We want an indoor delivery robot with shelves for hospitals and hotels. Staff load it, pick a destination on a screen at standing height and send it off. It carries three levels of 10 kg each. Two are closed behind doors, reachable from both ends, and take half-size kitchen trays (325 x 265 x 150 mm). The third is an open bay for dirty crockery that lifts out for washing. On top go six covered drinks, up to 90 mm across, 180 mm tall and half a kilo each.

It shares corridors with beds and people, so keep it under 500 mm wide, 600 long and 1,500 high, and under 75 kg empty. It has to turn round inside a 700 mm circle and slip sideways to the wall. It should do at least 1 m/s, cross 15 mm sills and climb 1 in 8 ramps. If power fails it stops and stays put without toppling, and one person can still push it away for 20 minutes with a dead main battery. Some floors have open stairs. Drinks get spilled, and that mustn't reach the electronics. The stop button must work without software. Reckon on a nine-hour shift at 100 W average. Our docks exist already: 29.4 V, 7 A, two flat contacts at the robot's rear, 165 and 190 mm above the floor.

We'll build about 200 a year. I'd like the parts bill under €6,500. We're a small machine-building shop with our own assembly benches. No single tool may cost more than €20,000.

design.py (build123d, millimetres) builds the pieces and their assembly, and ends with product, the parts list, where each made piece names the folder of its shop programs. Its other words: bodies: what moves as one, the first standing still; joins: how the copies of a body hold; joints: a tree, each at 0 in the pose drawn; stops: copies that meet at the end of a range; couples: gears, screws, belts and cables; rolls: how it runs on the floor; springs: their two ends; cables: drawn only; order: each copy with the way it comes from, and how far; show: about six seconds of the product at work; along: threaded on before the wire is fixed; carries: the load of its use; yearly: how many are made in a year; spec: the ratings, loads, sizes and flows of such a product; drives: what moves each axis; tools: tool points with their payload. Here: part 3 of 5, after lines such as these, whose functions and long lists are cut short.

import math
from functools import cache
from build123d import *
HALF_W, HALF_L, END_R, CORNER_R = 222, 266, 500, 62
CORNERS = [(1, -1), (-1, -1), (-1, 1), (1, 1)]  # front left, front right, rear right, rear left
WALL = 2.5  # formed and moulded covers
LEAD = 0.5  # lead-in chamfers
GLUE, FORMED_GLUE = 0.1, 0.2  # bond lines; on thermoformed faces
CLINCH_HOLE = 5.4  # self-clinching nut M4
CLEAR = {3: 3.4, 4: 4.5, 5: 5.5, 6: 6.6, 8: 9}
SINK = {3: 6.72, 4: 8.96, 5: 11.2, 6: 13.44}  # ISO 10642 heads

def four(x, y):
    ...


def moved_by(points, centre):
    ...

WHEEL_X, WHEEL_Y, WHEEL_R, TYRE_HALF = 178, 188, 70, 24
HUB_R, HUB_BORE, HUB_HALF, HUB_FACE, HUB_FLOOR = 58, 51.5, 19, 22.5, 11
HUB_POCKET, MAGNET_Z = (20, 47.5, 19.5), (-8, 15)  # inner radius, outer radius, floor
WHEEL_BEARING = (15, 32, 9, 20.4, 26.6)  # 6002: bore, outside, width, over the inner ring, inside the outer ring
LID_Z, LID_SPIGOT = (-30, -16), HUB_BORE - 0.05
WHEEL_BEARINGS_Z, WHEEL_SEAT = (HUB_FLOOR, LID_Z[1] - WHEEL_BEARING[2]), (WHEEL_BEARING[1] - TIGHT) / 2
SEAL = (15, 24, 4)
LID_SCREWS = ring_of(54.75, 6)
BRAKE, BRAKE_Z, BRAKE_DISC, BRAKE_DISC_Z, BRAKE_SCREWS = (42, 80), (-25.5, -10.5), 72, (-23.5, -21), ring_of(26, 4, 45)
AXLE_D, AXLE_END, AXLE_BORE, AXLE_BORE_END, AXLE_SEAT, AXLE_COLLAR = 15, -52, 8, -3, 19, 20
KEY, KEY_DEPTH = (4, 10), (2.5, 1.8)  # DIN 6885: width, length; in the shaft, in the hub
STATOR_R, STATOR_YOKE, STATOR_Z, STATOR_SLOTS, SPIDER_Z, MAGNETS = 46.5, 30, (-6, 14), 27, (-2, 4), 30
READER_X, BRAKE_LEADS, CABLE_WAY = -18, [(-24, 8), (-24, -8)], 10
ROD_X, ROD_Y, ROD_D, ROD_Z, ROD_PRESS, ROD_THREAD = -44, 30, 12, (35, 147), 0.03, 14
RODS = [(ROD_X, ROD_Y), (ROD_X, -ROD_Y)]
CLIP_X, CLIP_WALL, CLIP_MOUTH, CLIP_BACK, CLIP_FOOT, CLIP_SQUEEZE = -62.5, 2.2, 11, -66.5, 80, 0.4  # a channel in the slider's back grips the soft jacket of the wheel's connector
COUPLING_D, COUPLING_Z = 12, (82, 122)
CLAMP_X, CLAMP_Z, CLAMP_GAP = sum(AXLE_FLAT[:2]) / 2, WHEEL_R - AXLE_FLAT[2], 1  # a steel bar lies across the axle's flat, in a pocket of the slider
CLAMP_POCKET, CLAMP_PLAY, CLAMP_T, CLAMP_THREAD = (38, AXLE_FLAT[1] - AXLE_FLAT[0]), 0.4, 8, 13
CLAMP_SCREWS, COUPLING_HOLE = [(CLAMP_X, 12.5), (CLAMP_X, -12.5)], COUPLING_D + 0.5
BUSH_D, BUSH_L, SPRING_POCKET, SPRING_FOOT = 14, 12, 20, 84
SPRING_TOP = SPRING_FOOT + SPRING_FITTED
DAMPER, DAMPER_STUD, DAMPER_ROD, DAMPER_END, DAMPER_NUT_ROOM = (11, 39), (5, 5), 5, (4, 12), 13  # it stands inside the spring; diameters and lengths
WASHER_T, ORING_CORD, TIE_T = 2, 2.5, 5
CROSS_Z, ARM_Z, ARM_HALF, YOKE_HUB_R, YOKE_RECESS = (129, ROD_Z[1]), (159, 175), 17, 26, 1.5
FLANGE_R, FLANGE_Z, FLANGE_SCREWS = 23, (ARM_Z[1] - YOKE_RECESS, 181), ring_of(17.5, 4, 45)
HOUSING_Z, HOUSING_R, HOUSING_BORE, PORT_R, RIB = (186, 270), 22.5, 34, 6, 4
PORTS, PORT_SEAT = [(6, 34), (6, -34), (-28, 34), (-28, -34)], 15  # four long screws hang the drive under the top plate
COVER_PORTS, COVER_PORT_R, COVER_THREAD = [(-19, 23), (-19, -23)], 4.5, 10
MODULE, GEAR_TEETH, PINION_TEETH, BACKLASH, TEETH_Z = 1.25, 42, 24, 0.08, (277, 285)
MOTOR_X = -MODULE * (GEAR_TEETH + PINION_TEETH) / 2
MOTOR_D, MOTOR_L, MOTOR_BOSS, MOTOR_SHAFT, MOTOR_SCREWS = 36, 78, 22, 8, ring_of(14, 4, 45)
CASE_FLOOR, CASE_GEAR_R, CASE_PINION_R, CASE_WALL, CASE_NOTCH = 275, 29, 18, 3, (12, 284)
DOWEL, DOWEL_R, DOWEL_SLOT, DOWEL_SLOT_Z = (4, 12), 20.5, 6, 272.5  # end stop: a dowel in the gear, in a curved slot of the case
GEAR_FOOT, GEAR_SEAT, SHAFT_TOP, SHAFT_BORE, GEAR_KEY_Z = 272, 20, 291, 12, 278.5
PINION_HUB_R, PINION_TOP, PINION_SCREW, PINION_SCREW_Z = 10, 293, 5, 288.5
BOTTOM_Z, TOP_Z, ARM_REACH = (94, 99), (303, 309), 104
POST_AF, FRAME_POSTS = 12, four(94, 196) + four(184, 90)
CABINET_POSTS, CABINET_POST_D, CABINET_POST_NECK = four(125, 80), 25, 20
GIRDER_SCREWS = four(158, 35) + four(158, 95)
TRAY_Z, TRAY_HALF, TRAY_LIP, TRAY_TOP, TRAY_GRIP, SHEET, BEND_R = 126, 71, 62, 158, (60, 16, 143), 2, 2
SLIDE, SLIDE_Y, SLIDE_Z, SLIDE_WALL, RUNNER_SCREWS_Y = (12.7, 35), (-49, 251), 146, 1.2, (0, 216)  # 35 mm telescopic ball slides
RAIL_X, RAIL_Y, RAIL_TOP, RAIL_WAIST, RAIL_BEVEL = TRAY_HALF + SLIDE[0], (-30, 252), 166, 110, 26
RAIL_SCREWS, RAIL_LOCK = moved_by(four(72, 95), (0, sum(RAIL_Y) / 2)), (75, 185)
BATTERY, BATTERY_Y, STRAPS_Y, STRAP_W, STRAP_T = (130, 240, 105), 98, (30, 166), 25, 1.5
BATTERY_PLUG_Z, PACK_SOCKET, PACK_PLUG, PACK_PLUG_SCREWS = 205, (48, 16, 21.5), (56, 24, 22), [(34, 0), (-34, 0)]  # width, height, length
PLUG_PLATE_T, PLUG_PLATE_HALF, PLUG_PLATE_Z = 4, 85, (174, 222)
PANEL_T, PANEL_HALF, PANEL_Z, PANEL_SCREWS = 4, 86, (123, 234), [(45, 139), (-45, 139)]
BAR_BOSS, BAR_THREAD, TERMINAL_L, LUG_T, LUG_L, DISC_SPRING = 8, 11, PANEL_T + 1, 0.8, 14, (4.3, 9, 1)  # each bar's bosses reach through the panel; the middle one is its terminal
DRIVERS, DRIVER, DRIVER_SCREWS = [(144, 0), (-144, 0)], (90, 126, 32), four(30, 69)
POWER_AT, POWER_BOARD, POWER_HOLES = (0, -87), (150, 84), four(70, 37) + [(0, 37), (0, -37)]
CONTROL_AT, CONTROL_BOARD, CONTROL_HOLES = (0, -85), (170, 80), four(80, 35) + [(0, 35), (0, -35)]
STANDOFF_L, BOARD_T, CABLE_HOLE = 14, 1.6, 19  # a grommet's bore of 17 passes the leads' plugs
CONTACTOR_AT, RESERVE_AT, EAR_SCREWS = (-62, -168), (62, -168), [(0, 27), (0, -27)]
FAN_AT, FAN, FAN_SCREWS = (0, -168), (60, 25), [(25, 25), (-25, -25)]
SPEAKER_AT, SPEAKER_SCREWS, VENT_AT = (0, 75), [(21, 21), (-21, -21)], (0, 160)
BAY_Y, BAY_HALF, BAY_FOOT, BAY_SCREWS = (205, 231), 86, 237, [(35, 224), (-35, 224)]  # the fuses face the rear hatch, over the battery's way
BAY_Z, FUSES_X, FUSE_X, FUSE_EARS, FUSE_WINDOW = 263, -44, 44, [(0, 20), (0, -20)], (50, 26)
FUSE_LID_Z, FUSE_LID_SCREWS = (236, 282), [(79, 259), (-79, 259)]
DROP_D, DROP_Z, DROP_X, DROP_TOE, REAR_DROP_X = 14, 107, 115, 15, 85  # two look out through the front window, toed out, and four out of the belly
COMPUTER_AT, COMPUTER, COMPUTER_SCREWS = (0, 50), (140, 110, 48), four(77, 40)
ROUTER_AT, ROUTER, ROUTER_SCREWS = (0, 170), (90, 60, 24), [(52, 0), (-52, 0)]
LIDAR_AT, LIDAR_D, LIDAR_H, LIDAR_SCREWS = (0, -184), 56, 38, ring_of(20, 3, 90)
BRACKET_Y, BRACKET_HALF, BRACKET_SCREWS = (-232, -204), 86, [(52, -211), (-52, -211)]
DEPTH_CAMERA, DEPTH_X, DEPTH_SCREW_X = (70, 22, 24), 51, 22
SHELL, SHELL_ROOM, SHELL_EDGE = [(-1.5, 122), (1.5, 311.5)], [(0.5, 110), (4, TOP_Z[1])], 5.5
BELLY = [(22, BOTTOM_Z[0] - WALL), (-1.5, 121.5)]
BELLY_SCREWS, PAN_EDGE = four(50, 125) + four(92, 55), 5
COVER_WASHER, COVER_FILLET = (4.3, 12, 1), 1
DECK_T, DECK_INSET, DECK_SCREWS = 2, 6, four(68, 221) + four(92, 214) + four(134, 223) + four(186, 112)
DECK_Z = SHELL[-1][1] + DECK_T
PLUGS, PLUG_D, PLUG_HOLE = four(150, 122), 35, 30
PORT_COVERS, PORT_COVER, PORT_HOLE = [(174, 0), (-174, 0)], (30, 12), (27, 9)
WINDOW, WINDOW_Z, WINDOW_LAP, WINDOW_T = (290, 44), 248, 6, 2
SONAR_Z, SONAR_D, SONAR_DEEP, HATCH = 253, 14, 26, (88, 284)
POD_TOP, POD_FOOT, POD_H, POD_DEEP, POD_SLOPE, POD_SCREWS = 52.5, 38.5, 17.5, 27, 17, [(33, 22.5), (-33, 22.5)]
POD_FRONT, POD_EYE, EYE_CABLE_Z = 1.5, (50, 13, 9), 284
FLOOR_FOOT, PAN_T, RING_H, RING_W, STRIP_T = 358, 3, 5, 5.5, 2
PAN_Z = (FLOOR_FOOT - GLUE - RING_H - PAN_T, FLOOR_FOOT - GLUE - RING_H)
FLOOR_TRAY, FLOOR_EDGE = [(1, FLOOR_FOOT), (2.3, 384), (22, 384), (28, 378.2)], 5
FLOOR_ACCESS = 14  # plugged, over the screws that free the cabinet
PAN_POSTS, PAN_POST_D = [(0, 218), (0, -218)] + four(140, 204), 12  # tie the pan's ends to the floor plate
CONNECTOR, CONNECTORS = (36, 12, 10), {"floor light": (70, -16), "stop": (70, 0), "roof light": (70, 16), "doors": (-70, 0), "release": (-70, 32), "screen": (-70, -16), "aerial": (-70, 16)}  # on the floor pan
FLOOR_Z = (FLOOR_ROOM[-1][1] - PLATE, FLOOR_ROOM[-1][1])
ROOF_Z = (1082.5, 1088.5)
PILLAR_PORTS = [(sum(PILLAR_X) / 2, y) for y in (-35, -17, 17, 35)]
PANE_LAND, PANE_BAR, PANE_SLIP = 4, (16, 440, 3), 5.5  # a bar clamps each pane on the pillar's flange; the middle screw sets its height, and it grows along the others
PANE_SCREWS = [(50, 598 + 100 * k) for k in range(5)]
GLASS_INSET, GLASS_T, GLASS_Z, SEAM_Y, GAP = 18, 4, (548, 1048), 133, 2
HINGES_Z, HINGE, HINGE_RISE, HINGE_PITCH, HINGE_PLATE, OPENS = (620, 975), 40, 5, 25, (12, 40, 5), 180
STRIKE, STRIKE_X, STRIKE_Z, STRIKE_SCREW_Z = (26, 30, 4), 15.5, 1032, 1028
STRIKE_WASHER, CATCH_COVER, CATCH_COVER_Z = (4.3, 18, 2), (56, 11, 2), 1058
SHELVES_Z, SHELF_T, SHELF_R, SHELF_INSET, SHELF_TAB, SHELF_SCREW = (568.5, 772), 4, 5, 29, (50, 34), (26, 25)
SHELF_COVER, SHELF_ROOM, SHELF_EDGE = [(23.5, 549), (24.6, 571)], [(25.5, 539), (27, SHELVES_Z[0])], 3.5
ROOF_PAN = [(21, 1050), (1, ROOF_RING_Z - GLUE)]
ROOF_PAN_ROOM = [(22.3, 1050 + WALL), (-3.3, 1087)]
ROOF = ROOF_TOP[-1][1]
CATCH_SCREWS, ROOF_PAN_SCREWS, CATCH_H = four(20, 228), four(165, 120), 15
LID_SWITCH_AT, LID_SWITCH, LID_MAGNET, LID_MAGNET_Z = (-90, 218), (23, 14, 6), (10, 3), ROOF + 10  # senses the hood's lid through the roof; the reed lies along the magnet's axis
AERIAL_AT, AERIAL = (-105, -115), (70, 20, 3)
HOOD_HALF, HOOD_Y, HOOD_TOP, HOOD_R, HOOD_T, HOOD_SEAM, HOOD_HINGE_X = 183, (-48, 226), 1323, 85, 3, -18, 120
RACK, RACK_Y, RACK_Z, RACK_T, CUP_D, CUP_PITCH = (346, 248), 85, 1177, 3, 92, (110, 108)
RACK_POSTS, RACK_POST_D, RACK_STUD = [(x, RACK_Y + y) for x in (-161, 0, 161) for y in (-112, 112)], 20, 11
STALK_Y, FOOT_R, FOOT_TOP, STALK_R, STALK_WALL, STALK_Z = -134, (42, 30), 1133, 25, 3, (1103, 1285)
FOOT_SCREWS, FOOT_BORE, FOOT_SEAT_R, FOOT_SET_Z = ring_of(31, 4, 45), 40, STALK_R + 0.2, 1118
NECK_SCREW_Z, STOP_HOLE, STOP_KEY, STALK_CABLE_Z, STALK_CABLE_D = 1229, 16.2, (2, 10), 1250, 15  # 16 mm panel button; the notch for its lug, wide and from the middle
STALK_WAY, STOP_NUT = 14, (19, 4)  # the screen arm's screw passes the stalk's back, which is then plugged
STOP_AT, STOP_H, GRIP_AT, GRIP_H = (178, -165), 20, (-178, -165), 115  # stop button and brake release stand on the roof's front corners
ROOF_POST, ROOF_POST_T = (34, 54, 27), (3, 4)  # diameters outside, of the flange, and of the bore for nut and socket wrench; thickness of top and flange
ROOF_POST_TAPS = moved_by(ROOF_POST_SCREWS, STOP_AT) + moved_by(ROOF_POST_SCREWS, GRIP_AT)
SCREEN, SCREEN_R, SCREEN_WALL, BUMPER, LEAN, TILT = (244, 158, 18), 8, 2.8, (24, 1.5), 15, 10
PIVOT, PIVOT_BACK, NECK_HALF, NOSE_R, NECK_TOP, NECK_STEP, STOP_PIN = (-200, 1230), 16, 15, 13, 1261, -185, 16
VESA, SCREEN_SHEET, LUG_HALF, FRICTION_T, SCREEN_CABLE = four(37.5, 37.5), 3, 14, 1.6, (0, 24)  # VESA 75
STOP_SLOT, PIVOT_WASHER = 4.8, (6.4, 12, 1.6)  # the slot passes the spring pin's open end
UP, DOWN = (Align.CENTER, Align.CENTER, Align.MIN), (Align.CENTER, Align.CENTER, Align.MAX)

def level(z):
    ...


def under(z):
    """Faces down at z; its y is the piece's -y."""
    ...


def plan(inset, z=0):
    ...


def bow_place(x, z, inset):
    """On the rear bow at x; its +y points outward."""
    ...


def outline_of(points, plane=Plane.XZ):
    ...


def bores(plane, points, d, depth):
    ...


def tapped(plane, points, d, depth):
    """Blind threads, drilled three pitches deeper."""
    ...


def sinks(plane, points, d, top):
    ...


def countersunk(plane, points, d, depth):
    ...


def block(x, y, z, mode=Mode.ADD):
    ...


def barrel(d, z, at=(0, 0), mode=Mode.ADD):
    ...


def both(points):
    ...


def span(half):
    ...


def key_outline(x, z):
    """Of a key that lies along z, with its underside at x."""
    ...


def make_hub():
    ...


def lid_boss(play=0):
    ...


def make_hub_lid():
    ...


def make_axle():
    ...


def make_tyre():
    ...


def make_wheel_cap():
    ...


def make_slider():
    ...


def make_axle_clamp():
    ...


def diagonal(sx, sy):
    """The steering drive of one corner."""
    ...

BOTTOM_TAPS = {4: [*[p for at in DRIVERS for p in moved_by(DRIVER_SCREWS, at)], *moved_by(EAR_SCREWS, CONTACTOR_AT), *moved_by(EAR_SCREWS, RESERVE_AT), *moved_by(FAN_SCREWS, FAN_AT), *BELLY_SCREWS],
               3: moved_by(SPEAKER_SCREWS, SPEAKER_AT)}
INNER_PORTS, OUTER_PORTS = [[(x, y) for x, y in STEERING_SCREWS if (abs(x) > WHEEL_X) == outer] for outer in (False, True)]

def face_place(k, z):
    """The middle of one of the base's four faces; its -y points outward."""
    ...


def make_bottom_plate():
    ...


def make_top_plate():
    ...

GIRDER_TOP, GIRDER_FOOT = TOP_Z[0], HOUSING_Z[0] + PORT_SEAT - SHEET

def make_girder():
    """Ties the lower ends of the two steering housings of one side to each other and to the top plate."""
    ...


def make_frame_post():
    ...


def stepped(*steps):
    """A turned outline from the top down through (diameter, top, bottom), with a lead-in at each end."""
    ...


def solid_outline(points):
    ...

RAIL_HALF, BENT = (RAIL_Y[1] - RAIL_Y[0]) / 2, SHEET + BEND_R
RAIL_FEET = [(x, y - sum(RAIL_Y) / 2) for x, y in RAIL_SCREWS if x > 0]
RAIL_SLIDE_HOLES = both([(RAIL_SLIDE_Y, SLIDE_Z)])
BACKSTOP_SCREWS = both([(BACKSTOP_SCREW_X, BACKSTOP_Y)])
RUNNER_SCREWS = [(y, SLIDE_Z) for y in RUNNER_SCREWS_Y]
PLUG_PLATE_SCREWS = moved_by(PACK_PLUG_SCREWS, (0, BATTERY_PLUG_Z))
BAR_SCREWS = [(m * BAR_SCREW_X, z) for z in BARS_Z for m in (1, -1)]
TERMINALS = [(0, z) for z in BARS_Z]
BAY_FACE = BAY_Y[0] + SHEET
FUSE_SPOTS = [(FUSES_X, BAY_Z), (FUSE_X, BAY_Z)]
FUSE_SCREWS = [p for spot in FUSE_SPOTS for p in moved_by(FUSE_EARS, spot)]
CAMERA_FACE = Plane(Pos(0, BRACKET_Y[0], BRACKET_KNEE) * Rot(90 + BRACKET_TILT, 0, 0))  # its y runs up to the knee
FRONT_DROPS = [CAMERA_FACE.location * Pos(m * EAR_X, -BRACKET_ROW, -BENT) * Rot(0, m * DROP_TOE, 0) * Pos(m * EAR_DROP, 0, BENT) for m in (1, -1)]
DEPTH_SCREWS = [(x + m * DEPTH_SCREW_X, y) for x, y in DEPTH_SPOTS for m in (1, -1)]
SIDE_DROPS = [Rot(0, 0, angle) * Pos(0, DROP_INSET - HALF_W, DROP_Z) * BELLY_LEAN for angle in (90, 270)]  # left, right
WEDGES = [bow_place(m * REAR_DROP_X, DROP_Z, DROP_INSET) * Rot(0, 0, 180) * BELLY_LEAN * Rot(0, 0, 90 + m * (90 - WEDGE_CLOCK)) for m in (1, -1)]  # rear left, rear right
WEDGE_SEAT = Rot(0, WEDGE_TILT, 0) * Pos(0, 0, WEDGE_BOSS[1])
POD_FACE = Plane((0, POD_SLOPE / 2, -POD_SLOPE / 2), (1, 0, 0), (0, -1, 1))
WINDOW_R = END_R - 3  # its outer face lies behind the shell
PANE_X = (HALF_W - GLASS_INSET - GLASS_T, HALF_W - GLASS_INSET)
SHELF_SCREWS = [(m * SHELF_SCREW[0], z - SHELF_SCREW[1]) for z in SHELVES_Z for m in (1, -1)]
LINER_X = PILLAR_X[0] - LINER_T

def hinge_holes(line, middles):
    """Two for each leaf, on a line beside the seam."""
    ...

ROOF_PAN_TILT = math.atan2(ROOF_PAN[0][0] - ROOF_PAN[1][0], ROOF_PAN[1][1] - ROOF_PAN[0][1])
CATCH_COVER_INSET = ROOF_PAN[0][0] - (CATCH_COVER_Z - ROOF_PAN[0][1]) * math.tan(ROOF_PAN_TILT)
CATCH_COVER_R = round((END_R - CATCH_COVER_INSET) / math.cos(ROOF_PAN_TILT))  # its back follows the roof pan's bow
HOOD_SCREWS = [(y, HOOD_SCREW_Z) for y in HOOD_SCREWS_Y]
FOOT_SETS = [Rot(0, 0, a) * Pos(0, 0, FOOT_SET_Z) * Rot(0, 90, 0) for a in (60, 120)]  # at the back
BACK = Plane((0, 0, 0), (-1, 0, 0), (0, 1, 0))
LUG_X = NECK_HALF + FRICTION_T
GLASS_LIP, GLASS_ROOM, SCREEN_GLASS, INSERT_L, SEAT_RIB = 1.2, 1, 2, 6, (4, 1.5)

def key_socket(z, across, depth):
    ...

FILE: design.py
def hexagon(across, z, mode=Mode.ADD):
    with BuildSketch(level(z[0])) as flats:
        RegularPolygon(across / 2, 6, major_radius=False)
    extrude(flats.sketch, z[1] - z[0], mode=mode)


@cache
def make_screw(standard, d, length):
    tip = [(0.4 * d, -length), (d / 2, 0.1 * d - length)]
    if standard == "ISO4762":
        r = {3: 5.5, 4: 7, 5: 8.5, 6: 10, 8: 13}[d] / 2
        head, key = [(d / 2, 0), (r, 0), (r, 0.9 * d), (r - 0.1 * d, d)], 0.8 * d
    elif standard == "ISO7380":
        r = {3: 5.7, 4: 7.6, 5: 9.5, 6: 10.5}[d] / 2
        head, key = [(d / 2, 0), (r, 0), (r, 0.1 * d), (0.8 * r, 0.35 * d), (0.45 * r, 0.55 * d)], 0.62 * d
    elif standard == "ISO10642":
        head, key = [(d / 2, (d - SINK[d]) / 2), (SINK[d] / 2, 0)], 0.65 * d
    else:
        head, key = [(d / 2, 0)], d / 2
    with BuildPart() as screw:
        revolve(outline_of([(0, -length), *tip, *head, (0, head[-1][1])]), Axis.Z)
        key_socket(head[-1][1], key, 0.35 * d)
    return screw.part


@cache
def make_ring(bore, outside, width):
    with BuildPart() as ring:
        barrel(outside, (0, width))
        barrel(bore, (0, width), mode=Mode.SUBTRACT)
    return ring.part


@cache
def make_nut(d, across, height):
    with BuildPart() as nut:
        hexagon(across, (0, height))
        barrel(d, (0, height), mode=Mode.SUBTRACT)
    return nut.part


def make_guide_rod():
    with BuildPart() as rod:
        revolve(solid_outline(stepped((ROD_D, *ROD_Z[::-1]))), Axis.Z)
        tapped(under(ROD_Z[0]), [(0, 0)], 6, ROD_THREAD)
    return rod.part


HARDENED_DOWEL_PIN_D, HARDENED_DOWEL_PIN_L = DOWEL
HARDENED_DOWEL_PIN_C = 0.63  # length of the lead chamfer, 15 degrees


def make_hardened_dowel_pin_pin():
    with BuildPart() as pin:
        with Locations((0, 0, HARDENED_DOWEL_PIN_C)):
            Cylinder(HARDENED_DOWEL_PIN_D / 2, HARDENED_DOWEL_PIN_L - HARDENED_DOWEL_PIN_C, align=(Align.CENTER, Align.CENTER, Align.MIN))
        fillet(pin.edges().sort_by(Axis.Z)[-1], 0.08 * HARDENED_DOWEL_PIN_D)  # the end that is struck
        Cone(HARDENED_DOWEL_PIN_D / 2 - HARDENED_DOWEL_PIN_C * math.tan(math.radians(15)), HARDENED_DOWEL_PIN_D / 2, HARDENED_DOWEL_PIN_C, align=(Align.CENTER, Align.CENTER, Align.MIN))  # the lead
    return pin.part


def make_o_ring():
    with BuildPart() as ring:
        Torus((ROD_D + ORING_CORD) / 2, ORING_CORD / 2)
    return ring.part


def make_key():
    with BuildPart() as key:
        extrude(key_outline(0, 0), KEY[0])
    return key.part


def make_shaft_nut():
    with BuildPart() as nut:  # DIN 981 KM4
        add(make_ring(GEAR_SEAT, 32, SHAFT_TOP - TEETH_Z[1]))
        with PolarLocations(16, 4):
            Box(4, 4, 12, mode=Mode.SUBTRACT)
    return nut.part


def make_clinch_nut():
    with BuildPart() as nut:
        barrel(7.9, (0, 2))
        barrel(CLINCH_HOLE, (-0.9, 0))
        barrel(4, (-0.9, 2), mode=Mode.SUBTRACT)
    return nut.part


def make_insert():
    with BuildPart() as insert:
        barrel(5, (-INSERT_L, 0))
        bores(level(0), [(0, 0)], 4, INSERT_L)
    return insert.part


def make_stop_pin():
    with BuildPart() as pin:
        barrel(4, (0, 40))
        chamfer(pin.edges().filter_by(GeomType.CIRCLE), 0.4)
        barrel(2.4, (0, 40), mode=Mode.SUBTRACT)  # drawn as driven in, its slot shut
    return pin.part


def make_roof_standoff():
    with BuildPart() as standoff:
        hexagon(7, (ROOF_PAN_ROOM[0][1], ROOF_Z[0]))
        barrel(4, ROOF_Z)
        bores(under(ROOF_PAN_ROOM[0][1]), [(0, 0)], 4, 10)
    return standoff.part


LID_STANDOFF = RAIL_Y[1] - BAY_FACE

def make_lid_standoff():
    with BuildPart() as standoff:
        hexagon(7, (0, LID_STANDOFF))
        barrel(4, (-6, 0))
        bores(level(LID_STANDOFF), [(0, 0)], 4, 10)
    return standoff.part


def make_ring_lug():
    with BuildPart() as lug:  # its barrel lies along +x
        barrel(BAR_BOSS, (0, LUG_T))
        block((0, LUG_L), span(2), (0, LUG_T))
        with Locations((LUG_L, 0, 2)):
            Cylinder(2, LUG_L / 2, rotation=(0, 90, 0), align=DOWN)
        barrel(4.3, (0, LUG_T), mode=Mode.SUBTRACT)
    return lug.part


def make_blanking_plug():
    with BuildPart() as plug:
        r = PLUG_HOLE / 2
        revolve(outline_of([(0, 1.5), (PLUG_D / 2 - 1.5, 1.5), (PLUG_D / 2, 0.5), (PLUG_D / 2, 0), (r - 0.05, 0), (r - 0.05, -DECK_T), (r + 0.35, -DECK_T - 0.1), (r - 0.4, -4), (r - 1.2, -4), (r - 1.2, 0), (0, 0)]), Axis.Z)
    return plug.part


def make_port_cover():
    with BuildPart() as cover:
        for size, height in ((PORT_COVER, 0.8), ([side + 0.06 for side in PORT_HOLE], -DECK_T)):  # its neck is drawn as the hole squeezes it
            with BuildSketch():
                SlotOverall(*size, rotation=90)
            extrude(amount=height)
    return cover.part


def make_floor_plug():
    with BuildPart() as plug:
        barrel(FLOOR_ACCESS + 1, (FLOOR_Z[1], FLOOR_TRAY[-1][1]))  # drawn free; its hole squeezes it
    return plug.part


def make_grommet(panel, hole=CABLE_HOLE):
    with BuildPart() as grommet:
        r, tip = hole / 2, -panel - 1.5
        revolve(outline_of([(r - 1, 1.2), (r + 1.5, 1.2), (r + 1.5, 0), (r - 0.05, 0), (r - 0.05, -panel - 0.1), (r + 0.45, -panel - 0.1), (r - 0.4, tip), (r - 1, tip)]), Axis.Z)
    return grommet.part


def make_stalk_plug():
    with BuildPart() as plug:
        barrel(STALK_WAY + 1, (0, 2.7))  # drawn free; its hole squeezes it
    return plug.part


def make_tube_plug():
    with BuildPart() as plug:
        barrel(2 * STALK_R, (0, 5))
        fillet(plug.edges().group_by(Axis.Z)[-1], 3.5)
        barrel(2 * (STALK_R - STALK_WALL) - 3, (-14, 0))
        for z in (-5, -9, -13):  # ribs, drawn as the tube squeezes them
            barrel(2 * (STALK_R - STALK_WALL) + 0.06, (z, z + 1))
        barrel(2 * (STALK_R - STALK_WALL) - 7, (-14, 2), mode=Mode.SUBTRACT)
    return plug.part


# ---------------------------------------------------------------- bought units

def make_stator():
    with BuildPart() as stator:
        barrel(2 * STATOR_R, STATOR_Z)
        with PolarLocations((STATOR_YOKE + STATOR_R + 6) / 2, STATOR_SLOTS), Locations((0, 0, sum(STATOR_Z) / 2)):
            Box(STATOR_R - STATOR_YOKE - 3, 4, STATOR_Z[1] - STATOR_Z[0], mode=Mode.SUBTRACT)
        barrel(2 * STATOR_YOKE, STATOR_Z, mode=Mode.SUBTRACT)
        barrel(2 * STATOR_YOKE, SPIDER_Z)
        barrel(26, (SPIDER_Z[1], 9))
        barrel(2 * STATOR_YOKE, (BRAKE_Z[1], SPIDER_Z[0]))  # seat of the brake
        barrel(BRAKE[0] + 2, (BRAKE_Z[1], SPIDER_Z[0]), mode=Mode.SUBTRACT)
        block((-STATOR_YOKE, 0), span(CABLE_WAY / 2), (BRAKE_Z[1], SPIDER_Z[0]), Mode.SUBTRACT)
        bores(level(SPIDER_Z[1]), BRAKE_SCREWS, CLEAR[3], SPIDER_Z[1] - BRAKE_Z[1])
        bores(level(SPIDER_Z[1]), BRAKE_LEADS, 3, SPIDER_Z[1] - BRAKE_Z[1])
        barrel(7.5, SPIDER_Z, (READER_X, 0), Mode.SUBTRACT)
        barrel(AXLE_SEAT, STATOR_Z, mode=Mode.SUBTRACT)
        block((0, AXLE_SEAT / 2 + KEY_DEPTH[1]), span(KEY[0] / 2), STATOR_Z, Mode.SUBTRACT)
    return stator.part


def make_winding():
    with BuildPart() as winding:
        for z in ((STATOR_Z[0] - 4, STATOR_Z[0]), (STATOR_Z[1], STATOR_Z[1] + 4)):
            barrel(2 * STATOR_R - 3, z)
            barrel(2 * STATOR_YOKE + 6, z, mode=Mode.SUBTRACT)
        with PolarLocations(STATOR_YOKE + 9.5, STATOR_SLOTS), Locations((0, 0, sum(STATOR_Z) / 2)):
            Box(9, 3.8, STATOR_Z[1] - STATOR_Z[0])
    return winding.part


def make_magnet_ring():
    z = MAGNET_Z
    with BuildPart() as ring:
        barrel(2 * HUB_BORE - 0.1, z)
        barrel(2 * STATOR_R + 1, z, mode=Mode.SUBTRACT)
        with PolarLocations(STATOR_R + 1, MAGNETS), Locations((0, 0, sum(z) / 2)):
            Box(3.5, 1, z[1] - z[0], mode=Mode.SUBTRACT)
    return ring.part


def make_encoder_reader():
    with BuildPart() as reader:
        block((-27, -14), span(10), (SPIDER_Z[1], SPIDER_Z[1] + BOARD_T))
        block((-25, -19), span(4), (SPIDER_Z[1] + BOARD_T, HUB_FLOOR - 1))
    return reader.part


def make_brake_body():
    with BuildPart() as body:  # coil, springs, armature and back plate
        barrel(BRAKE[1], BRAKE_Z)
        barrel(BRAKE[0], BRAKE_Z, mode=Mode.SUBTRACT)
        barrel(BRAKE_DISC + 1, (BRAKE_DISC_Z[0] - 0.15, BRAKE_DISC_Z[1] + 0.15), mode=Mode.SUBTRACT)  # drawn released
        bores(level(BRAKE_Z[1]), BRAKE_SCREWS, 3, 7)
    return body.part


def make_brake_disc():
    with BuildPart() as disc:
        with BuildSketch(level(BRAKE_DISC_Z[0])):
            Circle(BRAKE_DISC / 2)
            add(lid_boss(0.04), mode=Mode.SUBTRACT)
        extrude(amount=BRAKE_DISC_Z[1] - BRAKE_DISC_Z[0])
    return disc.part


def make_wheel_connector():
    with BuildPart() as connector:  # both halves, mated
        barrel(COUPLING_D, COUPLING_Z)
        chamfer(connector.edges().filter_by(GeomType.CIRCLE), 1)
    return connector.part


def make_damper_body():
    d, length = DAMPER
    with BuildPart() as body:
        barrel(d, (0, length - 6))
        hexagon(9, (length - 6, length))
        barrel(DAMPER_STUD[0], (-DAMPER_STUD[1], 0))
        bores(level(length), [(0, 0)], DAMPER_ROD + 0.05, length - 3)
    return body.part


def make_damper_rod():
    with BuildPart() as rod:  # its collar bears on the yoke at z = 0
        barrel(DAMPER_ROD, (2 - DAMPER[1], 0))
        barrel(9, (-1.5, 0))
        barrel(DAMPER_END[0], (0, DAMPER_END[1]))
        key_socket(DAMPER_END[1], 2, 2)
    return rod.part


def make_steering_motor():
    with BuildPart() as motor:  # gearbox, motor, and the cap over driver and encoder
        for d, z in ((MOTOR_BOSS, (0, 1.8)), (MOTOR_D, (-40, 0)), (MOTOR_D - 0.6, (12 - MOTOR_L, -40)), (MOTOR_D, (-MOTOR_L, 12 - MOTOR_L))):
            barrel(d, z)
        bores(level(0), MOTOR_SCREWS, 3, 7)
        bores(level(2), [(0, 0)], MOTOR_SHAFT + 0.1, 22)
    return motor.part


def make_motor_shaft():
    with BuildPart() as shaft:
        barrel(MOTOR_SHAFT - 0.02, (-19.9, 21))
        block((3, 5), span(5), (6, 21), Mode.SUBTRACT)
    return shaft.part


def eared(size, screws, d, ear, plugs=(), plug=(14, 10, 9)):
    """A cased unit that stands on z = 0, with ears for its screws and sockets on top."""
    with BuildPart() as unit:
        with BuildSketch():
            RectangleRounded(*size[:2], 3)
        extrude(amount=size[2])
        reach = [max(size[k] / 2 - 3, *[abs(p[k]) + d + 1 for p in screws]) for k in (0, 1)]
        block(span(reach[0]), span(reach[1]), (0, ear))
        bores(level(ear), screws, CLEAR[d], ear)
        if plugs:
            with Locations(*[(x, y, size[2]) for x, y in plugs]):
                Box(*plug, align=UP)
    return unit.part


DRIVER_PLUGS = {"a": (-25, -45), "b": (-25, 45), "plus": (20, -20), "minus": (20, 20), "bus": (-25, 0)}
STUDS, CONTACTOR, RESERVE = [(0, 10), (0, -10)], (36, 42, 48), (44, 42, 62)
FUSES, FUSE, FUSE_STUDS, FUSE_STUD = (60, 30, 18), (60, 30, 20), [(14, 0), (-14, 0)], 10


def row(names, pitch, y, middle=0):
    return {name: (middle + (k - (len(names) - 1) / 2) * pitch, y) for k, name in enumerate(names)}


FUSES_STUDS = {**row(["left driver", "steering", "right driver"], 16, 6), **row(["pack", "logic", "rail"], 16, -6)}
SIDE_PLUG = (30, 14, 8)  # a lead's plug, as far as it stands out of its socket
COMPUTER_PLUGS = {name: (m * COMPUTER[0] / 2, y, z) for m, rows in ((-1, (("left eye", "lidar", "router"), ("power", "left depth", "speaker"))), (1, (("right eye", "front eye", "screen"), ("control", "right depth", "rear eye"))))
                  for z, names in zip((22, 38), rows) for y, name in zip((-18, 0, 18), names)}
ROUTER_PLUGS = {name: (m * ROUTER[0] / 2, y, 14) for name, m, y in (("power", -1, 18), ("network", -1, -18), ("aerial", 1, -18))}
BRAKE_ORDER = ["rear right", "front right", "front left", "rear left"]
POWER_PLUGS = {**row(["bar plus", "bar minus"], 3.96, 33, -54), "socket": (-26, 33), **row(["plus", "minus"], 3.96, 33, 14), "switch": (37, 33), "control": (54.5, 33), "computer": (66, -16),
               **row(["router", "fan", "floor light", "roof light"], 14, -34, 35), **row([f"{name} brake" for name in BRAKE_ORDER], 14, -34, -35), "reserve": (-66, -16), "release": (-1, -16)}
DROP_NAMES = ["front left", "front right", "left", "rear left", "rear right", "right"]
CONTROL_PLUGS = {**row(["front right", "rear right"], 20, 33, -33), **row(["rear left", "front left"], 18, 33, 23.5), **row(["motor rail", "minus"], 3.96, 33, 48),
                 **row(["right driver", "right sonar", "front sonar"], 15, -33, -29), **row(["rear sonar", "left sonar", "left driver"], 15, -33, 29),
                 "coil": (-56, 14), "stop": (-56, 0), "computer": (-56, -14), "logic": (58, 10), "setting": (70, 10), "pack": (70, -10), "doors": (-58, -27), **{f"{name} drop": (-72, 27.5 - 11 * k) for k, name in enumerate(DROP_NAMES)}}


def make_wheel_driver():
    return eared(DRIVER, DRIVER_SCREWS, 4, 4, list(DRIVER_PLUGS.values()))


def make_contactor():
    return eared(CONTACTOR, EAR_SCREWS, 4, 4, STUDS, (10, 10, 9))


def make_reserve_battery():
    return eared(RESERVE, EAR_SCREWS, 4, 4, [(0, 0)])


def fuse_holder(size, studs):
    """It lies on the bracket at z = 0, with its shrouded terminals through the window."""
    with BuildPart() as holder:
        add(eared(size, FUSE_EARS, 4, 4))
        with Locations(*studs):
            Box(FUSE_STUD, FUSE_STUD, FUSE_STUD, align=DOWN)
    return holder.part


def make_main_fuse():
    return fuse_holder(FUSE, FUSE_STUDS)


def make_fuse_block():
    with BuildPart() as fuses:
        add(fuse_holder(FUSES, list(FUSES_STUDS.values())))
        with Locations((0, 0, FUSES[2])), GridLocations(13, 0, 4, 1):  # the blade fuses
            Box(5, 19, 8, align=UP)
    return fuses.part


def plugged(size, screws, sockets):
    """A cased unit with its leads' plugs in its side faces."""
    with BuildPart() as unit:
        add(eared(size, screws, 4, 3))
        with Locations(*[(x + math.copysign(SIDE_PLUG[0] / 2, x), y, z) for x, y, z in sockets.values()]):
            Box(*SIDE_PLUG)
    return unit.part


def make_computer():
    return plugged(COMPUTER, COMPUTER_SCREWS, COMPUTER_PLUGS)


def make_router():
    return plugged(ROUTER, ROUTER_SCREWS, ROUTER_PLUGS)


def make_connector():
    with BuildPart() as connector:  # both halves, mated
        Box(*CONNECTOR, align=UP)
        fillet(connector.edges().filter_by(Axis.X), 2)
    return connector.part


DROP_DEEP = 16


def make_drop_sensor():
    r = DROP_D / 2 - 0.05
    with BuildPart() as sensor:
        revolve(solid_outline([(7.5, 1), (8, 0.5), (8, 0), (r, 0), (r, LEAD - DROP_DEEP), (r - LEAD, -DROP_DEEP)]), Axis.Z)
        bores(level(1), both([(3, 0)]), 4, 0.5)
    return sensor.part


def make_fan():
    with BuildPart() as fan:
        with BuildSketch():
            RectangleRounded(FAN[0], FAN[0], 4)
            Circle(FAN[0] / 2 - 1.5, mode=Mode.SUBTRACT)
        extrude(amount=FAN[1])
        barrel(26, (0, FAN[1] - 2))
        with PolarLocations(20, 5), Locations((0, 0, FAN[1] / 2)):
            Box(18, 1.5, 18, rotation=(40, 0, 0))
        bores(level(FAN[1]), four(*FAN_SCREWS[0]), CLEAR[4], FAN[1])
    return fan.part


def make_speaker():
    with BuildPart() as speaker:
        with BuildSketch():
            RectangleRounded(52, 52, 4)
        extrude(amount=2)
        revolve(solid_outline([(14, 21), (14, 11), (23, 2)]), Axis.Z)
        sinks(under(0), [(0, 0)], 26, 42)
        bores(level(2), SPEAKER_SCREWS, CLEAR[3], 2)
    return speaker.part


BATTERY_Z = (TRAY_Z + SHEET, TRAY_Z + SHEET + BATTERY[2])
BATTERY_FRONT, PLUG_FACE = BATTERY_Y - BATTERY[1] / 2, RAIL_Y[0] - PLUG_PLATE_T


def make_battery():
    with BuildPart() as pack:
        block(span(BATTERY[0] / 2), (BATTERY_FRONT, BATTERY_FRONT + BATTERY[1]), BATTERY_Z)
        fillet(pack.edges().filter_by(Axis.Z), 6)
        with BuildSketch(Plane.XZ.offset(-BATTERY_FRONT)):  # its half of the drawer connector
            with Locations((0, BATTERY_PLUG_Z)):
                RectangleRounded(*PACK_SOCKET[:2], 2)
        extrude(amount=PACK_SOCKET[2])
    return pack.part


def make_battery_plug():
    with BuildPart() as plug:
        add(eared(PACK_PLUG, PACK_PLUG_SCREWS, 4, 4))
        with BuildSketch():
            RectangleRounded(PACK_SOCKET[0] + 0.6, PACK_SOCKET[1] + 0.6, 2.3)
        extrude(amount=PLUG_FACE - BATTERY_FRONT + PACK_SOCKET[2] + 0.5, mode=Mode.SUBTRACT)
    return plug.part


def slide_member(web, tips, half, flange):
    """A channel along y: its web between two x, its flanges' tips, half its height, and their thickness."""
    with BuildPart() as member:
        block(web, SLIDE_Y, (SLIDE_Z - half, SLIDE_Z + half))
        for m in (1, -1):
            block((web[0], tips), SLIDE_Y, (SLIDE_Z + m * half, SLIDE_Z + m * (half - flange)))
    return member.part


SLIDE_SCREWS = moved_by(RAIL_SLIDE_HOLES, (sum(RAIL_Y) / 2, 0))


def make_slide_rail():
    with BuildPart() as rail:
        add(slide_member((RAIL_X, RAIL_X - SLIDE_WALL), TRAY_HALF + 4, SLIDE[1] / 2, SLIDE_WALL))
        bores(Plane.YZ.offset(RAIL_X), SLIDE_SCREWS, CLEAR[4], SLIDE_WALL)
    return rail.part


def make_slide_middle():
    with BuildPart() as middle:
        add(slide_member((RAIL_X - 4, RAIL_X - 4 - SLIDE_WALL), TRAY_HALF + 1.5, SLIDE[1] / 2 - SLIDE_WALL - 0.05, 6.2))
        bores(Plane.YZ.offset(RAIL_X), SLIDE_SCREWS, 10, SLIDE[0])
    return middle.part


def make_slide_runner():
    with BuildPart() as runner:
        add(slide_member((TRAY_HALF, TRAY_HALF + SLIDE_WALL), RAIL_X - 6, 10, SLIDE_WALL))
        bores(Plane.YZ.offset(RAIL_X), RUNNER_SCREWS, CLEAR[4], SLIDE[0])
    return runner.part


def make_strap():
    x = BATTERY[0] / 2
    with BuildPart() as strap:
        block(span(x + STRAP_T), span(STRAP_W / 2), (TRAY_Z - STRAP_T, BATTERY_Z[1] + STRAP_T))
        block(span(x), span(STRAP_W / 2), (TRAY_Z, BATTERY_Z[1]), Mode.SUBTRACT)
    return strap.part


OUTLET = (CABLE_HOLE + 2, 2)  # a unit's cable leaves from this recess


def make_lidar():
    with BuildPart() as lidar:
        revolve(solid_outline([(22, LIDAR_H), (24, LIDAR_H - 2), (25, 14), (LIDAR_D / 2 - 1, 13), (LIDAR_D / 2, 11), (LIDAR_D / 2, 0)]), Axis.Z)
        bores(under(0), [(x, -y) for x, y in LIDAR_SCREWS], 3, 6)
        bores(under(0), [(0, 0)], *OUTLET)
    return lidar.part


def make_depth_camera():
    w, depth, h = DEPTH_CAMERA
    with BuildPart() as camera:  # its back is on z = 0
        with BuildSketch():
            SlotOverall(w, h)
        extrude(amount=depth)
        bores(level(depth), [(-22, 0), (0, 0), (22, 0)], 9, 1)
        bores(under(0), both([(DEPTH_SCREW_X, 0)]), 3, 6)
        bores(under(0), [(0, 0)], *OUTLET)
    return camera.part


def make_eye():
    with BuildPart() as eye:
        with BuildSketch():
            SlotOverall(POD_EYE[0] + 0.2, POD_EYE[1] + 0.2)
        extrude(amount=-POD_EYE[2])
        bores(level(0), both([(14, 0)]), 6, 0.4)
    return eye.part


def make_sonar():
    r = SONAR_D / 2 + 0.25  # its rubber sleeve, drawn free
    with BuildPart() as sonar:
        revolve(solid_outline([(7, 1.2), (8.2, 0.6), (8.2, 0), (r, 0), (r, -6), (r - 1, -8), (r - 1, -16), (5, -16), (5, -SONAR_DEEP)]), Axis.Z)  # ends in its lead's plug, which passes the hole
        bores(level(1.2), [(0, 0)], 10, 0.5)
    return sonar.part


def panel_body(collar, depth):
    """A 16 mm unit for a panel whose face is z = 0."""
    with BuildPart() as body:
        revolve(solid_outline([(9, collar), (10, collar - 1), (10, 0), (8, 0), (8, -10), (7.2, -10), (7.2, -depth)]), Axis.Z)
    return body.part


def make_power_switch():
    with BuildPart() as switch:
        add(panel_body(2, 22))
        barrel(13, (2, 3))
    return switch.part


def make_charging_socket():
    with BuildPart() as socket:
        add(panel_body(4, 14))
        bores(level(4), [(0, 0)], 12.5, 10)
        for at in both([(3, 0)]):
            barrel(2.4, (-6, 2), at)
    return socket.part


STOP_DEEP, STOP_TRAVEL, STOP_HEAD = 30, 4, (9.5, 22)


def make_stop_body():
    with BuildPart() as body:
        add(panel_body(5, STOP_DEEP))
        block(span(STOP_KEY[0] / 2 - 0.1), (0, STOP_KEY[0] / 2 - STOP_KEY[1]), (-2.5, 0))  # the lug that keeps it from turning
        bores(level(5), [(0, 0)], 12.2, 8 + STOP_TRAVEL)
    return body.part


def make_stop_head():
    with BuildPart() as head:
        barrel(30, STOP_HEAD)
        fillet(head.edges().group_by(Axis.Z)[-1], 7)
        barrel(12, (-3, STOP_HEAD[0]))
    return head.part


def make_led_strip():
    with BuildPart() as strip:
        extrude(plan(RING_W), RING_H)
        extrude(plan(RING_W + STRIP_T), RING_H, mode=Mode.SUBTRACT)
    return strip.part


def make_aerial():
    with BuildPart() as aerial:
        Box(*AERIAL, align=DOWN)
    return aerial.part


def make_lid_switch():
    with BuildPart() as switch:
        Box(*LID_SWITCH, align=DOWN)
    return switch.part


def make_lid_magnet():
    with BuildPart() as magnet:
        barrel(LID_MAGNET[0], (0, LID_MAGNET[1]))
        chamfer(magnet.edges().filter_by(GeomType.CIRCLE), 0.15)
    return magnet.part


STRIKE_PLACE = lambda m, z: bow_place(m * STRIKE_X, z, GLASS_INSET + GLASS_T)
STRIKE_LIFT = 0.18  # a flat plate in the door's hollow


def make_catch():
    edge = lambda x: tuple((STRIKE_PLACE(1, 0) * Pos(x, -STRIKE_LIFT - STRIKE[2])).position)[:2]
    half = [(edge(13)[0], CATCH_SCREWS[2][1] - 8), edge(13), edge(-12)]
    with BuildPart() as catch:
        extrude(outline_of(half + [(-x, y) for x, y in half[::-1]], level(ROOF_PAN[0][1])), CATCH_H, dir=(0, 0, -1))
        bores(level(ROOF_PAN[0][1]), CATCH_SCREWS[2:], CLEAR[4], CATCH_H)
    return catch.part


KNUCKLE, KNUCKLE_R = HINGE / 6, HINGE_RISE - 0.1


def leaf_body(m, knuckles):
    """The pin is the z axis; the leaves lie on y = -HINGE_RISE, and meet face to face when fully open."""
    with BuildPart() as leaf:
        block((m * (KNUCKLE_R + 0.3), m * HINGE / 2), (-HINGE_RISE, 0), span(HINGE / 2))
        fillet(leaf.edges().filter_by(Axis.Y).group_by(Axis.X)[-(m > 0)], 3)
        for z in knuckles:
            barrel(2 * KNUCKLE_R, z)
            block((0, m * (KNUCKLE_R + 1)), (-HINGE_RISE, 0), z)
        countersunk(BACK, hinge_holes(-m * HINGE_PITCH / 2, [0]), 4, HINGE_RISE)
    return leaf.part


def make_fixed_leaf():
    with BuildPart() as leaf:
        add(leaf_body(1, [(KNUCKLE, HINGE / 2), (-HINGE / 2, -KNUCKLE)]))
        barrel(4, span(KNUCKLE))
    return leaf.part


def make_moving_leaf():
    with BuildPart() as leaf:
        add(leaf_body(-1, [span(KNUCKLE - 0.05)]))
        barrel(4.06, span(KNUCKLE), mode=Mode.SUBTRACT)
    return leaf.part


def make_display():
    w, h, d = SCREEN
    with BuildPart() as display:
        with BuildSketch(level(d)):
            RectangleRounded(w - 2 * (GLASS_LIP + GLASS_ROOM), h - 2 * (GLASS_LIP + GLASS_ROOM), SCREEN_R - GLASS_LIP - GLASS_ROOM)
        extrude(amount=-SCREEN_GLASS)
        block(span(114), span(71), (12, d - SCREEN_GLASS))
    return display.part


USB_C, SCREEN_PLUG = (8.3, 2.5, 4), (12, 6.5, 18)  # its tongue, as far as it goes in, and its body


def make_display_board():
    with BuildPart() as board:
        block(span(60), span(32), (10.4, 12))
        block(span(12), (-20, 4), (8.5, 10.4))
        with Locations((*SCREEN_CABLE, INSERT_L)):  # the socket faces the hole in the housing's back
            Box(USB_C[0] + 1.4, USB_C[1] + 1.4, 4.4, align=UP)
            Box(USB_C[0] + 0.05, USB_C[1] + 0.05, USB_C[2], align=UP, mode=Mode.SUBTRACT)
    return board.part


def make_screen_plug():
    with BuildPart() as plug:
        with BuildSketch():
            SlotOverall(*SCREEN_PLUG[:2])
        extrude(amount=-SCREEN_PLUG[2])
        Box(*USB_C, align=UP)
    return plug.part


# ---------------------------------------------------------------- where the copies stand

FLIP, HALF_TURN = Rot(180, 0, 0), Rot(0, 0, 180)
TO_FRONT, TO_REAR, TO_LEFT, TO_RIGHT = Rot(90, 0, 0), Rot(-90, 0, 0), Rot(0, 90, 0), Rot(0, -90, 0)  # where a part's z then points
SIDES = [Location(), HALF_TURN]
LEGS = [Location((sx * WHEEL_X, sy * WHEEL_Y, 0), 90 - 90 * sx) for sx, sy in CORNERS]
WHEELS = [leg * Pos(0, 0, WHEEL_R) * TO_LEFT for leg in LEGS]
DRIVES = [diagonal(*corner) for corner in CORNERS]
SCREEN_PLACE = Pos(0, *PIVOT) * Rot(90 - LEAN, 0, 0) * Pos(0, 0, PIVOT_BACK + SCREEN_SHEET)
STALK, PIVOT_ENDS = Pos(0, STALK_Y), [Pos(0, *PIVOT) * turn for turn in (TO_LEFT, TO_RIGHT)]
STOP_PLACE, GRIP_PLACE = Pos(*STOP_AT, ROOF + STOP_H), Pos(*GRIP_AT, ROOF + GRIP_H)
PANEL_FACE = RAIL_Y[1] + PANEL_T
WINDOW_PLACE = Pos(0, END_R - HALF_L - WINDOW_R, WINDOW_Z) * Rot(-math.degrees(math.atan2(SHELL_ROOM[1][0] - SHELL_ROOM[0][0], SHELL_ROOM[1][1] - SHELL_ROOM[0][1])), 0, 0) * Pos(0, WINDOW_R)
DRIVER_PLACES = [Location((x, y, BOTTOM_Z[1]), 0 if x > 0 else 180) for x, y in DRIVERS]
POWER_PLACE = Pos(*POWER_AT, BOTTOM_Z[0] + STANDOFF_L)
CONTROL_PLACE = Pos(*CONTROL_AT, TOP_Z[1] - STANDOFF_L) * FLIP
COMPUTER_PLACE, ROUTER_PLACE = [Pos(*at, TOP_Z[0]) * Rot(0, 180, 0) for at in (COMPUTER_AT, ROUTER_AT)]
EYES = [face_place(k, DECK_Z) * POD_FACE.location for k in range(4)]
SONARS = [WINDOW_PLACE * Pos(0, -WINDOW_R, SONAR_Z - WINDOW_Z) * TO_FRONT, *[Rot(0, 0, 90 * k) * Pos(0, 0.3 - HALF_W if k % 2 else -PANEL_FACE, SONAR_Z) * TO_FRONT for k in (1, 2, 3)]]
FUSES_PLACE, FUSE_PLACE = [Plane((x, BAY_FACE, z), (-1, 0, 0), (0, 1, 0)).location for x, z in FUSE_SPOTS]
LUGS = [Pos(x, PANEL_FACE - TERMINAL_L, z) * TO_FRONT * Rot(0, 0, 45) for x, z in TERMINALS]
PANE_BARS = [Plane((sx * PANE_X[0], sy * PANE_SCREWS[2][0], PANE_SCREWS[2][1]), (0, -sx, 0), (-sx, 0, 0)).location for sx, sy in CORNERS]
HINGES = [Plane((sx * (PANE_X[1] + HINGE_RISE), sy * SEAM_Y, z), (0, -sy, 0), (0, 0, sx * sy)).location for sx, sy in CORNERS for z in HINGES_Z]
HINGES += [Plane((m * HOOD_HINGE_X, HOOD_SEAM, HOOD_TOP + HINGE_RISE), (0, -1, 0), (-1, 0, 0)).location for m in (1, -1)]
STRIKES = [SIDES[sy < 0] * STRIKE_PLACE(sx * sy, 0) for sx, sy in CORNERS]
GLAZING = [GLASS_T] * 8 + [HOOD_T] * 2
LEAVES = [(hinge * Pos(m * HINGE_PITCH / 2, 0) * TO_REAR, t) for hinge, t in zip(HINGES, GLAZING) for m in (-1, 1)]  # each hinge's moving leaf, then its fixed one
RAILS = [Pos(0, sum(RAIL_Y) / 2) * side for side in SIDES]
SLIDES = [Location(), Pos(0, 0, 2 * SLIDE_Z) * Rot(0, 180, 0)]
WEDGE_PLACES = [place * Pos(0, 0, GLUE) for place in WEDGES]
DROPS = FRONT_DROPS + [place * Pos(0, 0, FORMED_GLUE) for place in (SIDE_DROPS[0], *[wedge * WEDGE_SEAT for wedge in WEDGE_PLACES], SIDE_DROPS[1])]
CATCH_COVER_PLACE = Pos(0, CATCH_COVER_INSET - HALF_L, CATCH_COVER_Z) * Rot(math.degrees(ROOF_PAN_TILT), 0, 0) * Pos(0, CATCH_COVER_R - FORMED_GLUE)
SHELF_TOPS = (SHELF_COVER[-1][1] + FORMED_GLUE, SHELVES_Z[1] + GLUE)


def pinion_place(k):
    """In mesh with the gear, its set screw toward the case's notch."""
    toward = math.degrees(math.atan2(-CORNERS[k][1], -CORNERS[k][0]))
    step = 360 / PINION_TEETH
    off = (180 - (90 - 90 * CORNERS[k][0] - toward) * GEAR_TEETH / PINION_TEETH + step) % step - step / 2
    return DRIVES[k] * Pos(MOTOR_X, 0) * Rot(0, 0, 180 + off)


PINIONS = [pinion_place(k) for k in range(4)]


def on(frames, points, z, turn=Location()):
    return [frame * Pos(x, y, z) * turn for frame in frames for x, y in points]


def at(points, z, turn=Location()):
    return on([Location()], points, z, turn)


def across(points, y, turn):
    return [Pos(x, y, z) * turn for x, z in points]


def along(frames, points, x, turn):
    return [frame * Pos(x, y, z) * turn for frame in frames for y, z in points]


# name: standard, diameter, length, places. Those that go into metal have a locking patch on their thread.
SCREWS = {
    "Lid screw": ("ISO7380", 3, 12, on(WHEELS, LID_SCREWS, -TYRE_HALF, FLIP)),
    "Brake screw": ("ISO4762", 3, 20, on(WHEELS, BRAKE_SCREWS, SPIDER_Z[1])),
    "Clamp screw": ("ISO4762", 5, 20, on(LEGS, CLAMP_SCREWS, CLAMP_Z - CLAMP_T, FLIP)),
    "Tie screw": ("ISO10642", 6, 16, on(LEGS, RODS, ROD_Z[0] - TIE_T, FLIP)),
    "Yoke screw": ("ISO4762", 5, 16, on(LEGS, FLANGE_SCREWS, ARM_Z[0] + 6, FLIP)),
    "Motor screw": ("ISO7380", 3, 10, on(DRIVES, moved_by(MOTOR_SCREWS, (MOTOR_X, 0)), CASE_FLOOR)),
    "Pinion set screw": ("ISO4026", PINION_SCREW, 6, on(PINIONS, [(9, 0)], PINION_SCREW_Z, TO_LEFT)),
    "Cover screw": ("ISO7380", 4, 10, on(DRIVES, COVER_PORTS, HOUSING_Z[0] - WALL - COVER_WASHER[2], FLIP)),
    "Steering screw": ("ISO4762", 6, 110, at(INNER_PORTS, HOUSING_Z[0] + PORT_SEAT, FLIP) + at(OUTER_PORTS, GIRDER_FOOT, FLIP)),
    "Girder screw": ("ISO4762", 5, 8, at(GIRDER_SCREWS, GIRDER_TOP - SHEET, FLIP)),

    "Post foot screw": ("ISO7380", 6, 16, at(FRAME_POSTS, BOTTOM_Z[0], FLIP)),
    "Post head screw": ("ISO10642", 6, 16, at(FRAME_POSTS, TOP_Z[1])),
    "Rail screw": ("ISO7380", 4, 10, at(RAIL_SCREWS, BOTTOM_Z[0], FLIP)),
    "Slide screw": ("ISO7380", 4, 5, along(SLIDES, SLIDE_SCREWS, RAIL_X - SLIDE_WALL, TO_RIGHT) + along(SLIDES, RUNNER_SCREWS, TRAY_HALF + SLIDE_WALL, TO_LEFT)),
    "Backstop screw": ("ISO7380", 5, 12, at(BACKSTOP_SCREWS, TRAY_Z, FLIP)),
    "Unit screw": ("ISO4762", 4, 8, on(DRIVER_PLACES, DRIVER_SCREWS, 4) + on([Pos(*CONTACTOR_AT), Pos(*RESERVE_AT)], EAR_SCREWS, BOTTOM_Z[1] + 4)),
    "Fuse screw": ("ISO7380", 4, 10, across(FUSE_SCREWS, BAY_FACE + 4, TO_REAR)),
    "Fan screw": ("ISO4762", 4, 30, at(moved_by(FAN_SCREWS, FAN_AT), BOTTOM_Z[1] + FAN[1])),
    "Sensor screw": ("ISO4762", 3, 6, at(BOTTOM_TAPS[3], BOTTOM_Z[1] + 2)),
    "Board screw": ("ISO7380", 3, 6, on([POWER_PLACE], POWER_HOLES, BOARD_T) + on([CONTROL_PLACE], CONTROL_HOLES, BOARD_T)),
    "Computer screw": ("ISO4762", 4, 8, on([COMPUTER_PLACE], COMPUTER_SCREWS, 3) + on([ROUTER_PLACE], ROUTER_SCREWS, 3)),
    "Lidar screw": ("ISO4762", 3, 10, at(moved_by(LIDAR_SCREWS, LIDAR_AT), TOP_Z[0], FLIP)),
    "Camera screw": ("ISO7380", 3, 6, on([CAMERA_FACE.location], DEPTH_SCREWS, -SHEET, FLIP)),
    "Bracket screw": ("ISO4762", 4, 8, at(BRACKET_SCREWS + BAY_SCREWS, TOP_Z[0] - SHEET, FLIP)),
    "Cabinet foot screw": ("ISO4762", 6, 16, at(CABINET_POSTS, TOP_Z[0], FLIP)),
    "Cabinet head screw": ("ISO10642", 6, 16, at(CABINET_POSTS, FLOOR_Z[1])),
    "Belly screw": ("ISO7380", 4, 8, at(BELLY_SCREWS, BELLY[0][1], FLIP)),
    "Deck screw": ("ISO7380", 4, 10, at(DECK_SCREWS, DECK_Z)),
    "Pod screw": ("ISO7380", 3, 10, on([face_place(k, DECK_Z) for k in range(4)], POD_SCREWS, 0)),
    "Bar screw": ("ISO7380", 4, 10, across(BAR_SCREWS, RAIL_Y[1] - COVER_WASHER[2], TO_FRONT) + on(LUGS, [(0, 0)], LUG_T + DISC_SPRING[2])),
    "Pan screw": ("ISO7380", 4, 10, at(PAN_POSTS, PAN_Z[0] - COVER_WASHER[2], FLIP)),
    "Pan post screw": ("ISO10642", 4, 14, at(PAN_POSTS, FLOOR_Z[1])),
    "Pane screw": ("ISO7380", 4, 12, on(PANE_BARS, [(0, z - PANE_SCREWS[2][1]) for _, z in PANE_SCREWS], PANE_BAR[2])),
    "Roof post screw": ("ISO7380", 4, 12, at(ROOF_POST_TAPS, ROOF + ROOF_POST_T[1])),
    "Panel screw": ("ISO7380", 4, 8, across(PANEL_SCREWS + FUSE_LID_SCREWS, PANEL_FACE, TO_REAR)),
    "Lock screw": ("ISO7380", 4, 10, across(both([RAIL_LOCK]), PANEL_FACE, TO_REAR) + across(both([RAIL_LOCK]), PLUG_FACE, TO_FRONT)),
    "Plug screw": ("ISO4762", 4, 8, across(PLUG_PLATE_SCREWS, PLUG_FACE - 4, TO_FRONT)),
    "Pillar foot screw": ("ISO4762", 6, 20, on(SIDES, PILLAR_PORTS, FLOOR_Z[0], FLIP)),
    "Pillar head screw": ("ISO10642", 6, 20, on(SIDES, PILLAR_PORTS, ROOF_Z[1])),
    "Shelf screw": ("ISO7380", 5, 12, [side * Pos(LINER_X - SHELF_T, y, z) * TO_RIGHT for y, z in SHELF_SCREWS for side in SIDES]),
    "Strike screw": ("ISO7380", 4, 10, [place * Pos(0, GLASS_T + STRIKE_WASHER[2], STRIKE_SCREW_Z) * TO_REAR for place in STRIKES]),
    "Hinge screw": ("ISO10642", 4, 14, on([leaf for leaf, _ in LEAVES], hinge_holes(0, [0]), 0)),
    "Catch screw": ("ISO7380", 4, 25, at(CATCH_SCREWS, ROOF_PAN[0][1] - CATCH_H, FLIP)),
    "Roof pan screw": ("ISO7380", 4, 8, at(ROOF_PAN_SCREWS, ROOF_PAN[0][1], FLIP)),
    "Stalk screw": ("ISO4762", 5, 16, on([STALK], FOOT_SCREWS, ROOF_Z[0], FLIP)),
    "Stalk set screw": ("ISO4026", 5, 8, [STALK * place * Pos(0, 0, STALK_R + 8) for place in FOOT_SETS]),
    "Arm screw": ("ISO4762", 8, 16, [STALK * Pos(0, -21, NECK_SCREW_Z) * TO_REAR]),
    "Pivot bolt": ("ISO4762", 6, 50, [Pos(LUG_X + SCREEN_SHEET + PIVOT_WASHER[2], *PIVOT) * TO_LEFT]),
    "Screen screw": ("ISO7380", 4, 8, on([SCREEN_PLACE], VESA, -SCREEN_SHEET, FLIP)),
    "Rack screw": ("ISO7380", 4, 10, at(RACK_POSTS, RACK_Z + RACK_T)),
    "Hood screw": ("ISO7380", 4, 8, [Pos(m * HOOD_HALF, y, z) * (TO_LEFT if m > 0 else TO_RIGHT) for m in (1, -1) for y, z in HOOD_SCREWS]),
}


def screws(name):
    return copies(SCREWS[name][3], make_screw(*SCREWS[name][:3]))


def copies(places, piece):
    return [place * piece for place in places]


def stacked(frames, heights, turn=Location()):
    return [frame * Pos(0, 0, z) * turn for frame in frames for z in heights]


CLINCHES = {
    "Battery tray-1": across(PANEL_SCREWS, RAIL_Y[1] - SHEET, TO_FRONT) + along(SLIDES, RUNNER_SCREWS, TRAY_HALF - SHEET, TO_RIGHT),
    "Hood tray-1": stacked(SCREWS["Hood screw"][3], [-HOOD_T - SHEET], FLIP),
    "Fuse bracket-1": across(FUSE_SCREWS + FUSE_LID_SCREWS, BAY_Y[0], TO_FRONT),
    **{f"Battery rail-{n}": on([rail], RAIL_FEET, BOTTOM_Z[1] + SHEET) + along([rail], RAIL_SLIDE_HOLES, RAIL_X + SHEET, TO_LEFT)
       + [rail * across([RAIL_LOCK], m * (RAIL_HALF - SHEET), turn)[0] for m, turn in ((1, TO_FRONT), (-1, TO_REAR))] for n, rail in enumerate(RAILS, 1)}}
CLINCH_NUTS = [(sheet, place) for sheet, places in CLINCHES.items() for place in places]

if __name__ == "__main__":
    rods = on(LEGS, RODS, 0)
    assembly = Compound(children=[
        Location() * make_bottom_plate(),  # Bottom plate-1
        Location() * make_top_plate(),  # Top plate-1
        *copies(at(FRAME_POSTS, 0), make_frame_post()),  # Frame post
        *copies(SIDES, make_girder()),  # Girder
        *copies(WHEELS, make_hub()),  # Hub
        *copies(WHEELS, make_hub_lid()),  # Hub lid
        *copies(WHEELS, make_tyre()),  # Tyre
        *copies(WHEELS, make_wheel_cap()),  # Wheel cap
        *copies(WHEELS, make_axle()),  # Axle
        *copies(WHEELS, make_stator()),  # Stator
        *copies(WHEELS, make_winding()),  # Winding
        *copies(WHEELS, make_magnet_ring()),  # Magnet ring
        *copies(WHEELS, make_encoder_reader()),  # Encoder reader
        *copies(stacked(WHEELS, [HUB_FLOOR]), make_ring(2 * HUB_POCKET[0] + 0.1, 48, 3)),  # Encoder ring
        *copies(stacked(WHEELS, WHEEL_BEARINGS_Z), make_ring(WHEEL_BEARING[0], WHEEL_BEARING[3], WHEEL_BEARING[2])),  # Wheel bearing inner
        *copies(stacked(WHEELS, WHEEL_BEARINGS_Z), make_ring(WHEEL_BEARING[3] + 0.2, *WHEEL_BEARING[1:3])),  # Wheel bearing outer
        *copies(stacked(WHEELS, [LID_Z[0]]), make_ring(*SEAL)),  # Axle seal
        *copies(WHEELS, make_brake_body()),  # Brake body
        *copies(WHEELS, make_brake_disc()),  # Brake disc
        *copies(on(LEGS, [(CLIP_X, 0)], 0), make_wheel_connector()),  # Wheel connector
        *copies(LEGS, make_slider()),  # Slider
        *copies(LEGS, make_axle_clamp()),  # Axle clamp
        *copies(on(LEGS, [(ROD_X, 0)], SPRING_FOOT), make_damper_body()),  # Damper body
        *copies(on(LEGS, [(ROD_X, 0)], SPRING_TOP), make_damper_rod()),  # Damper rod
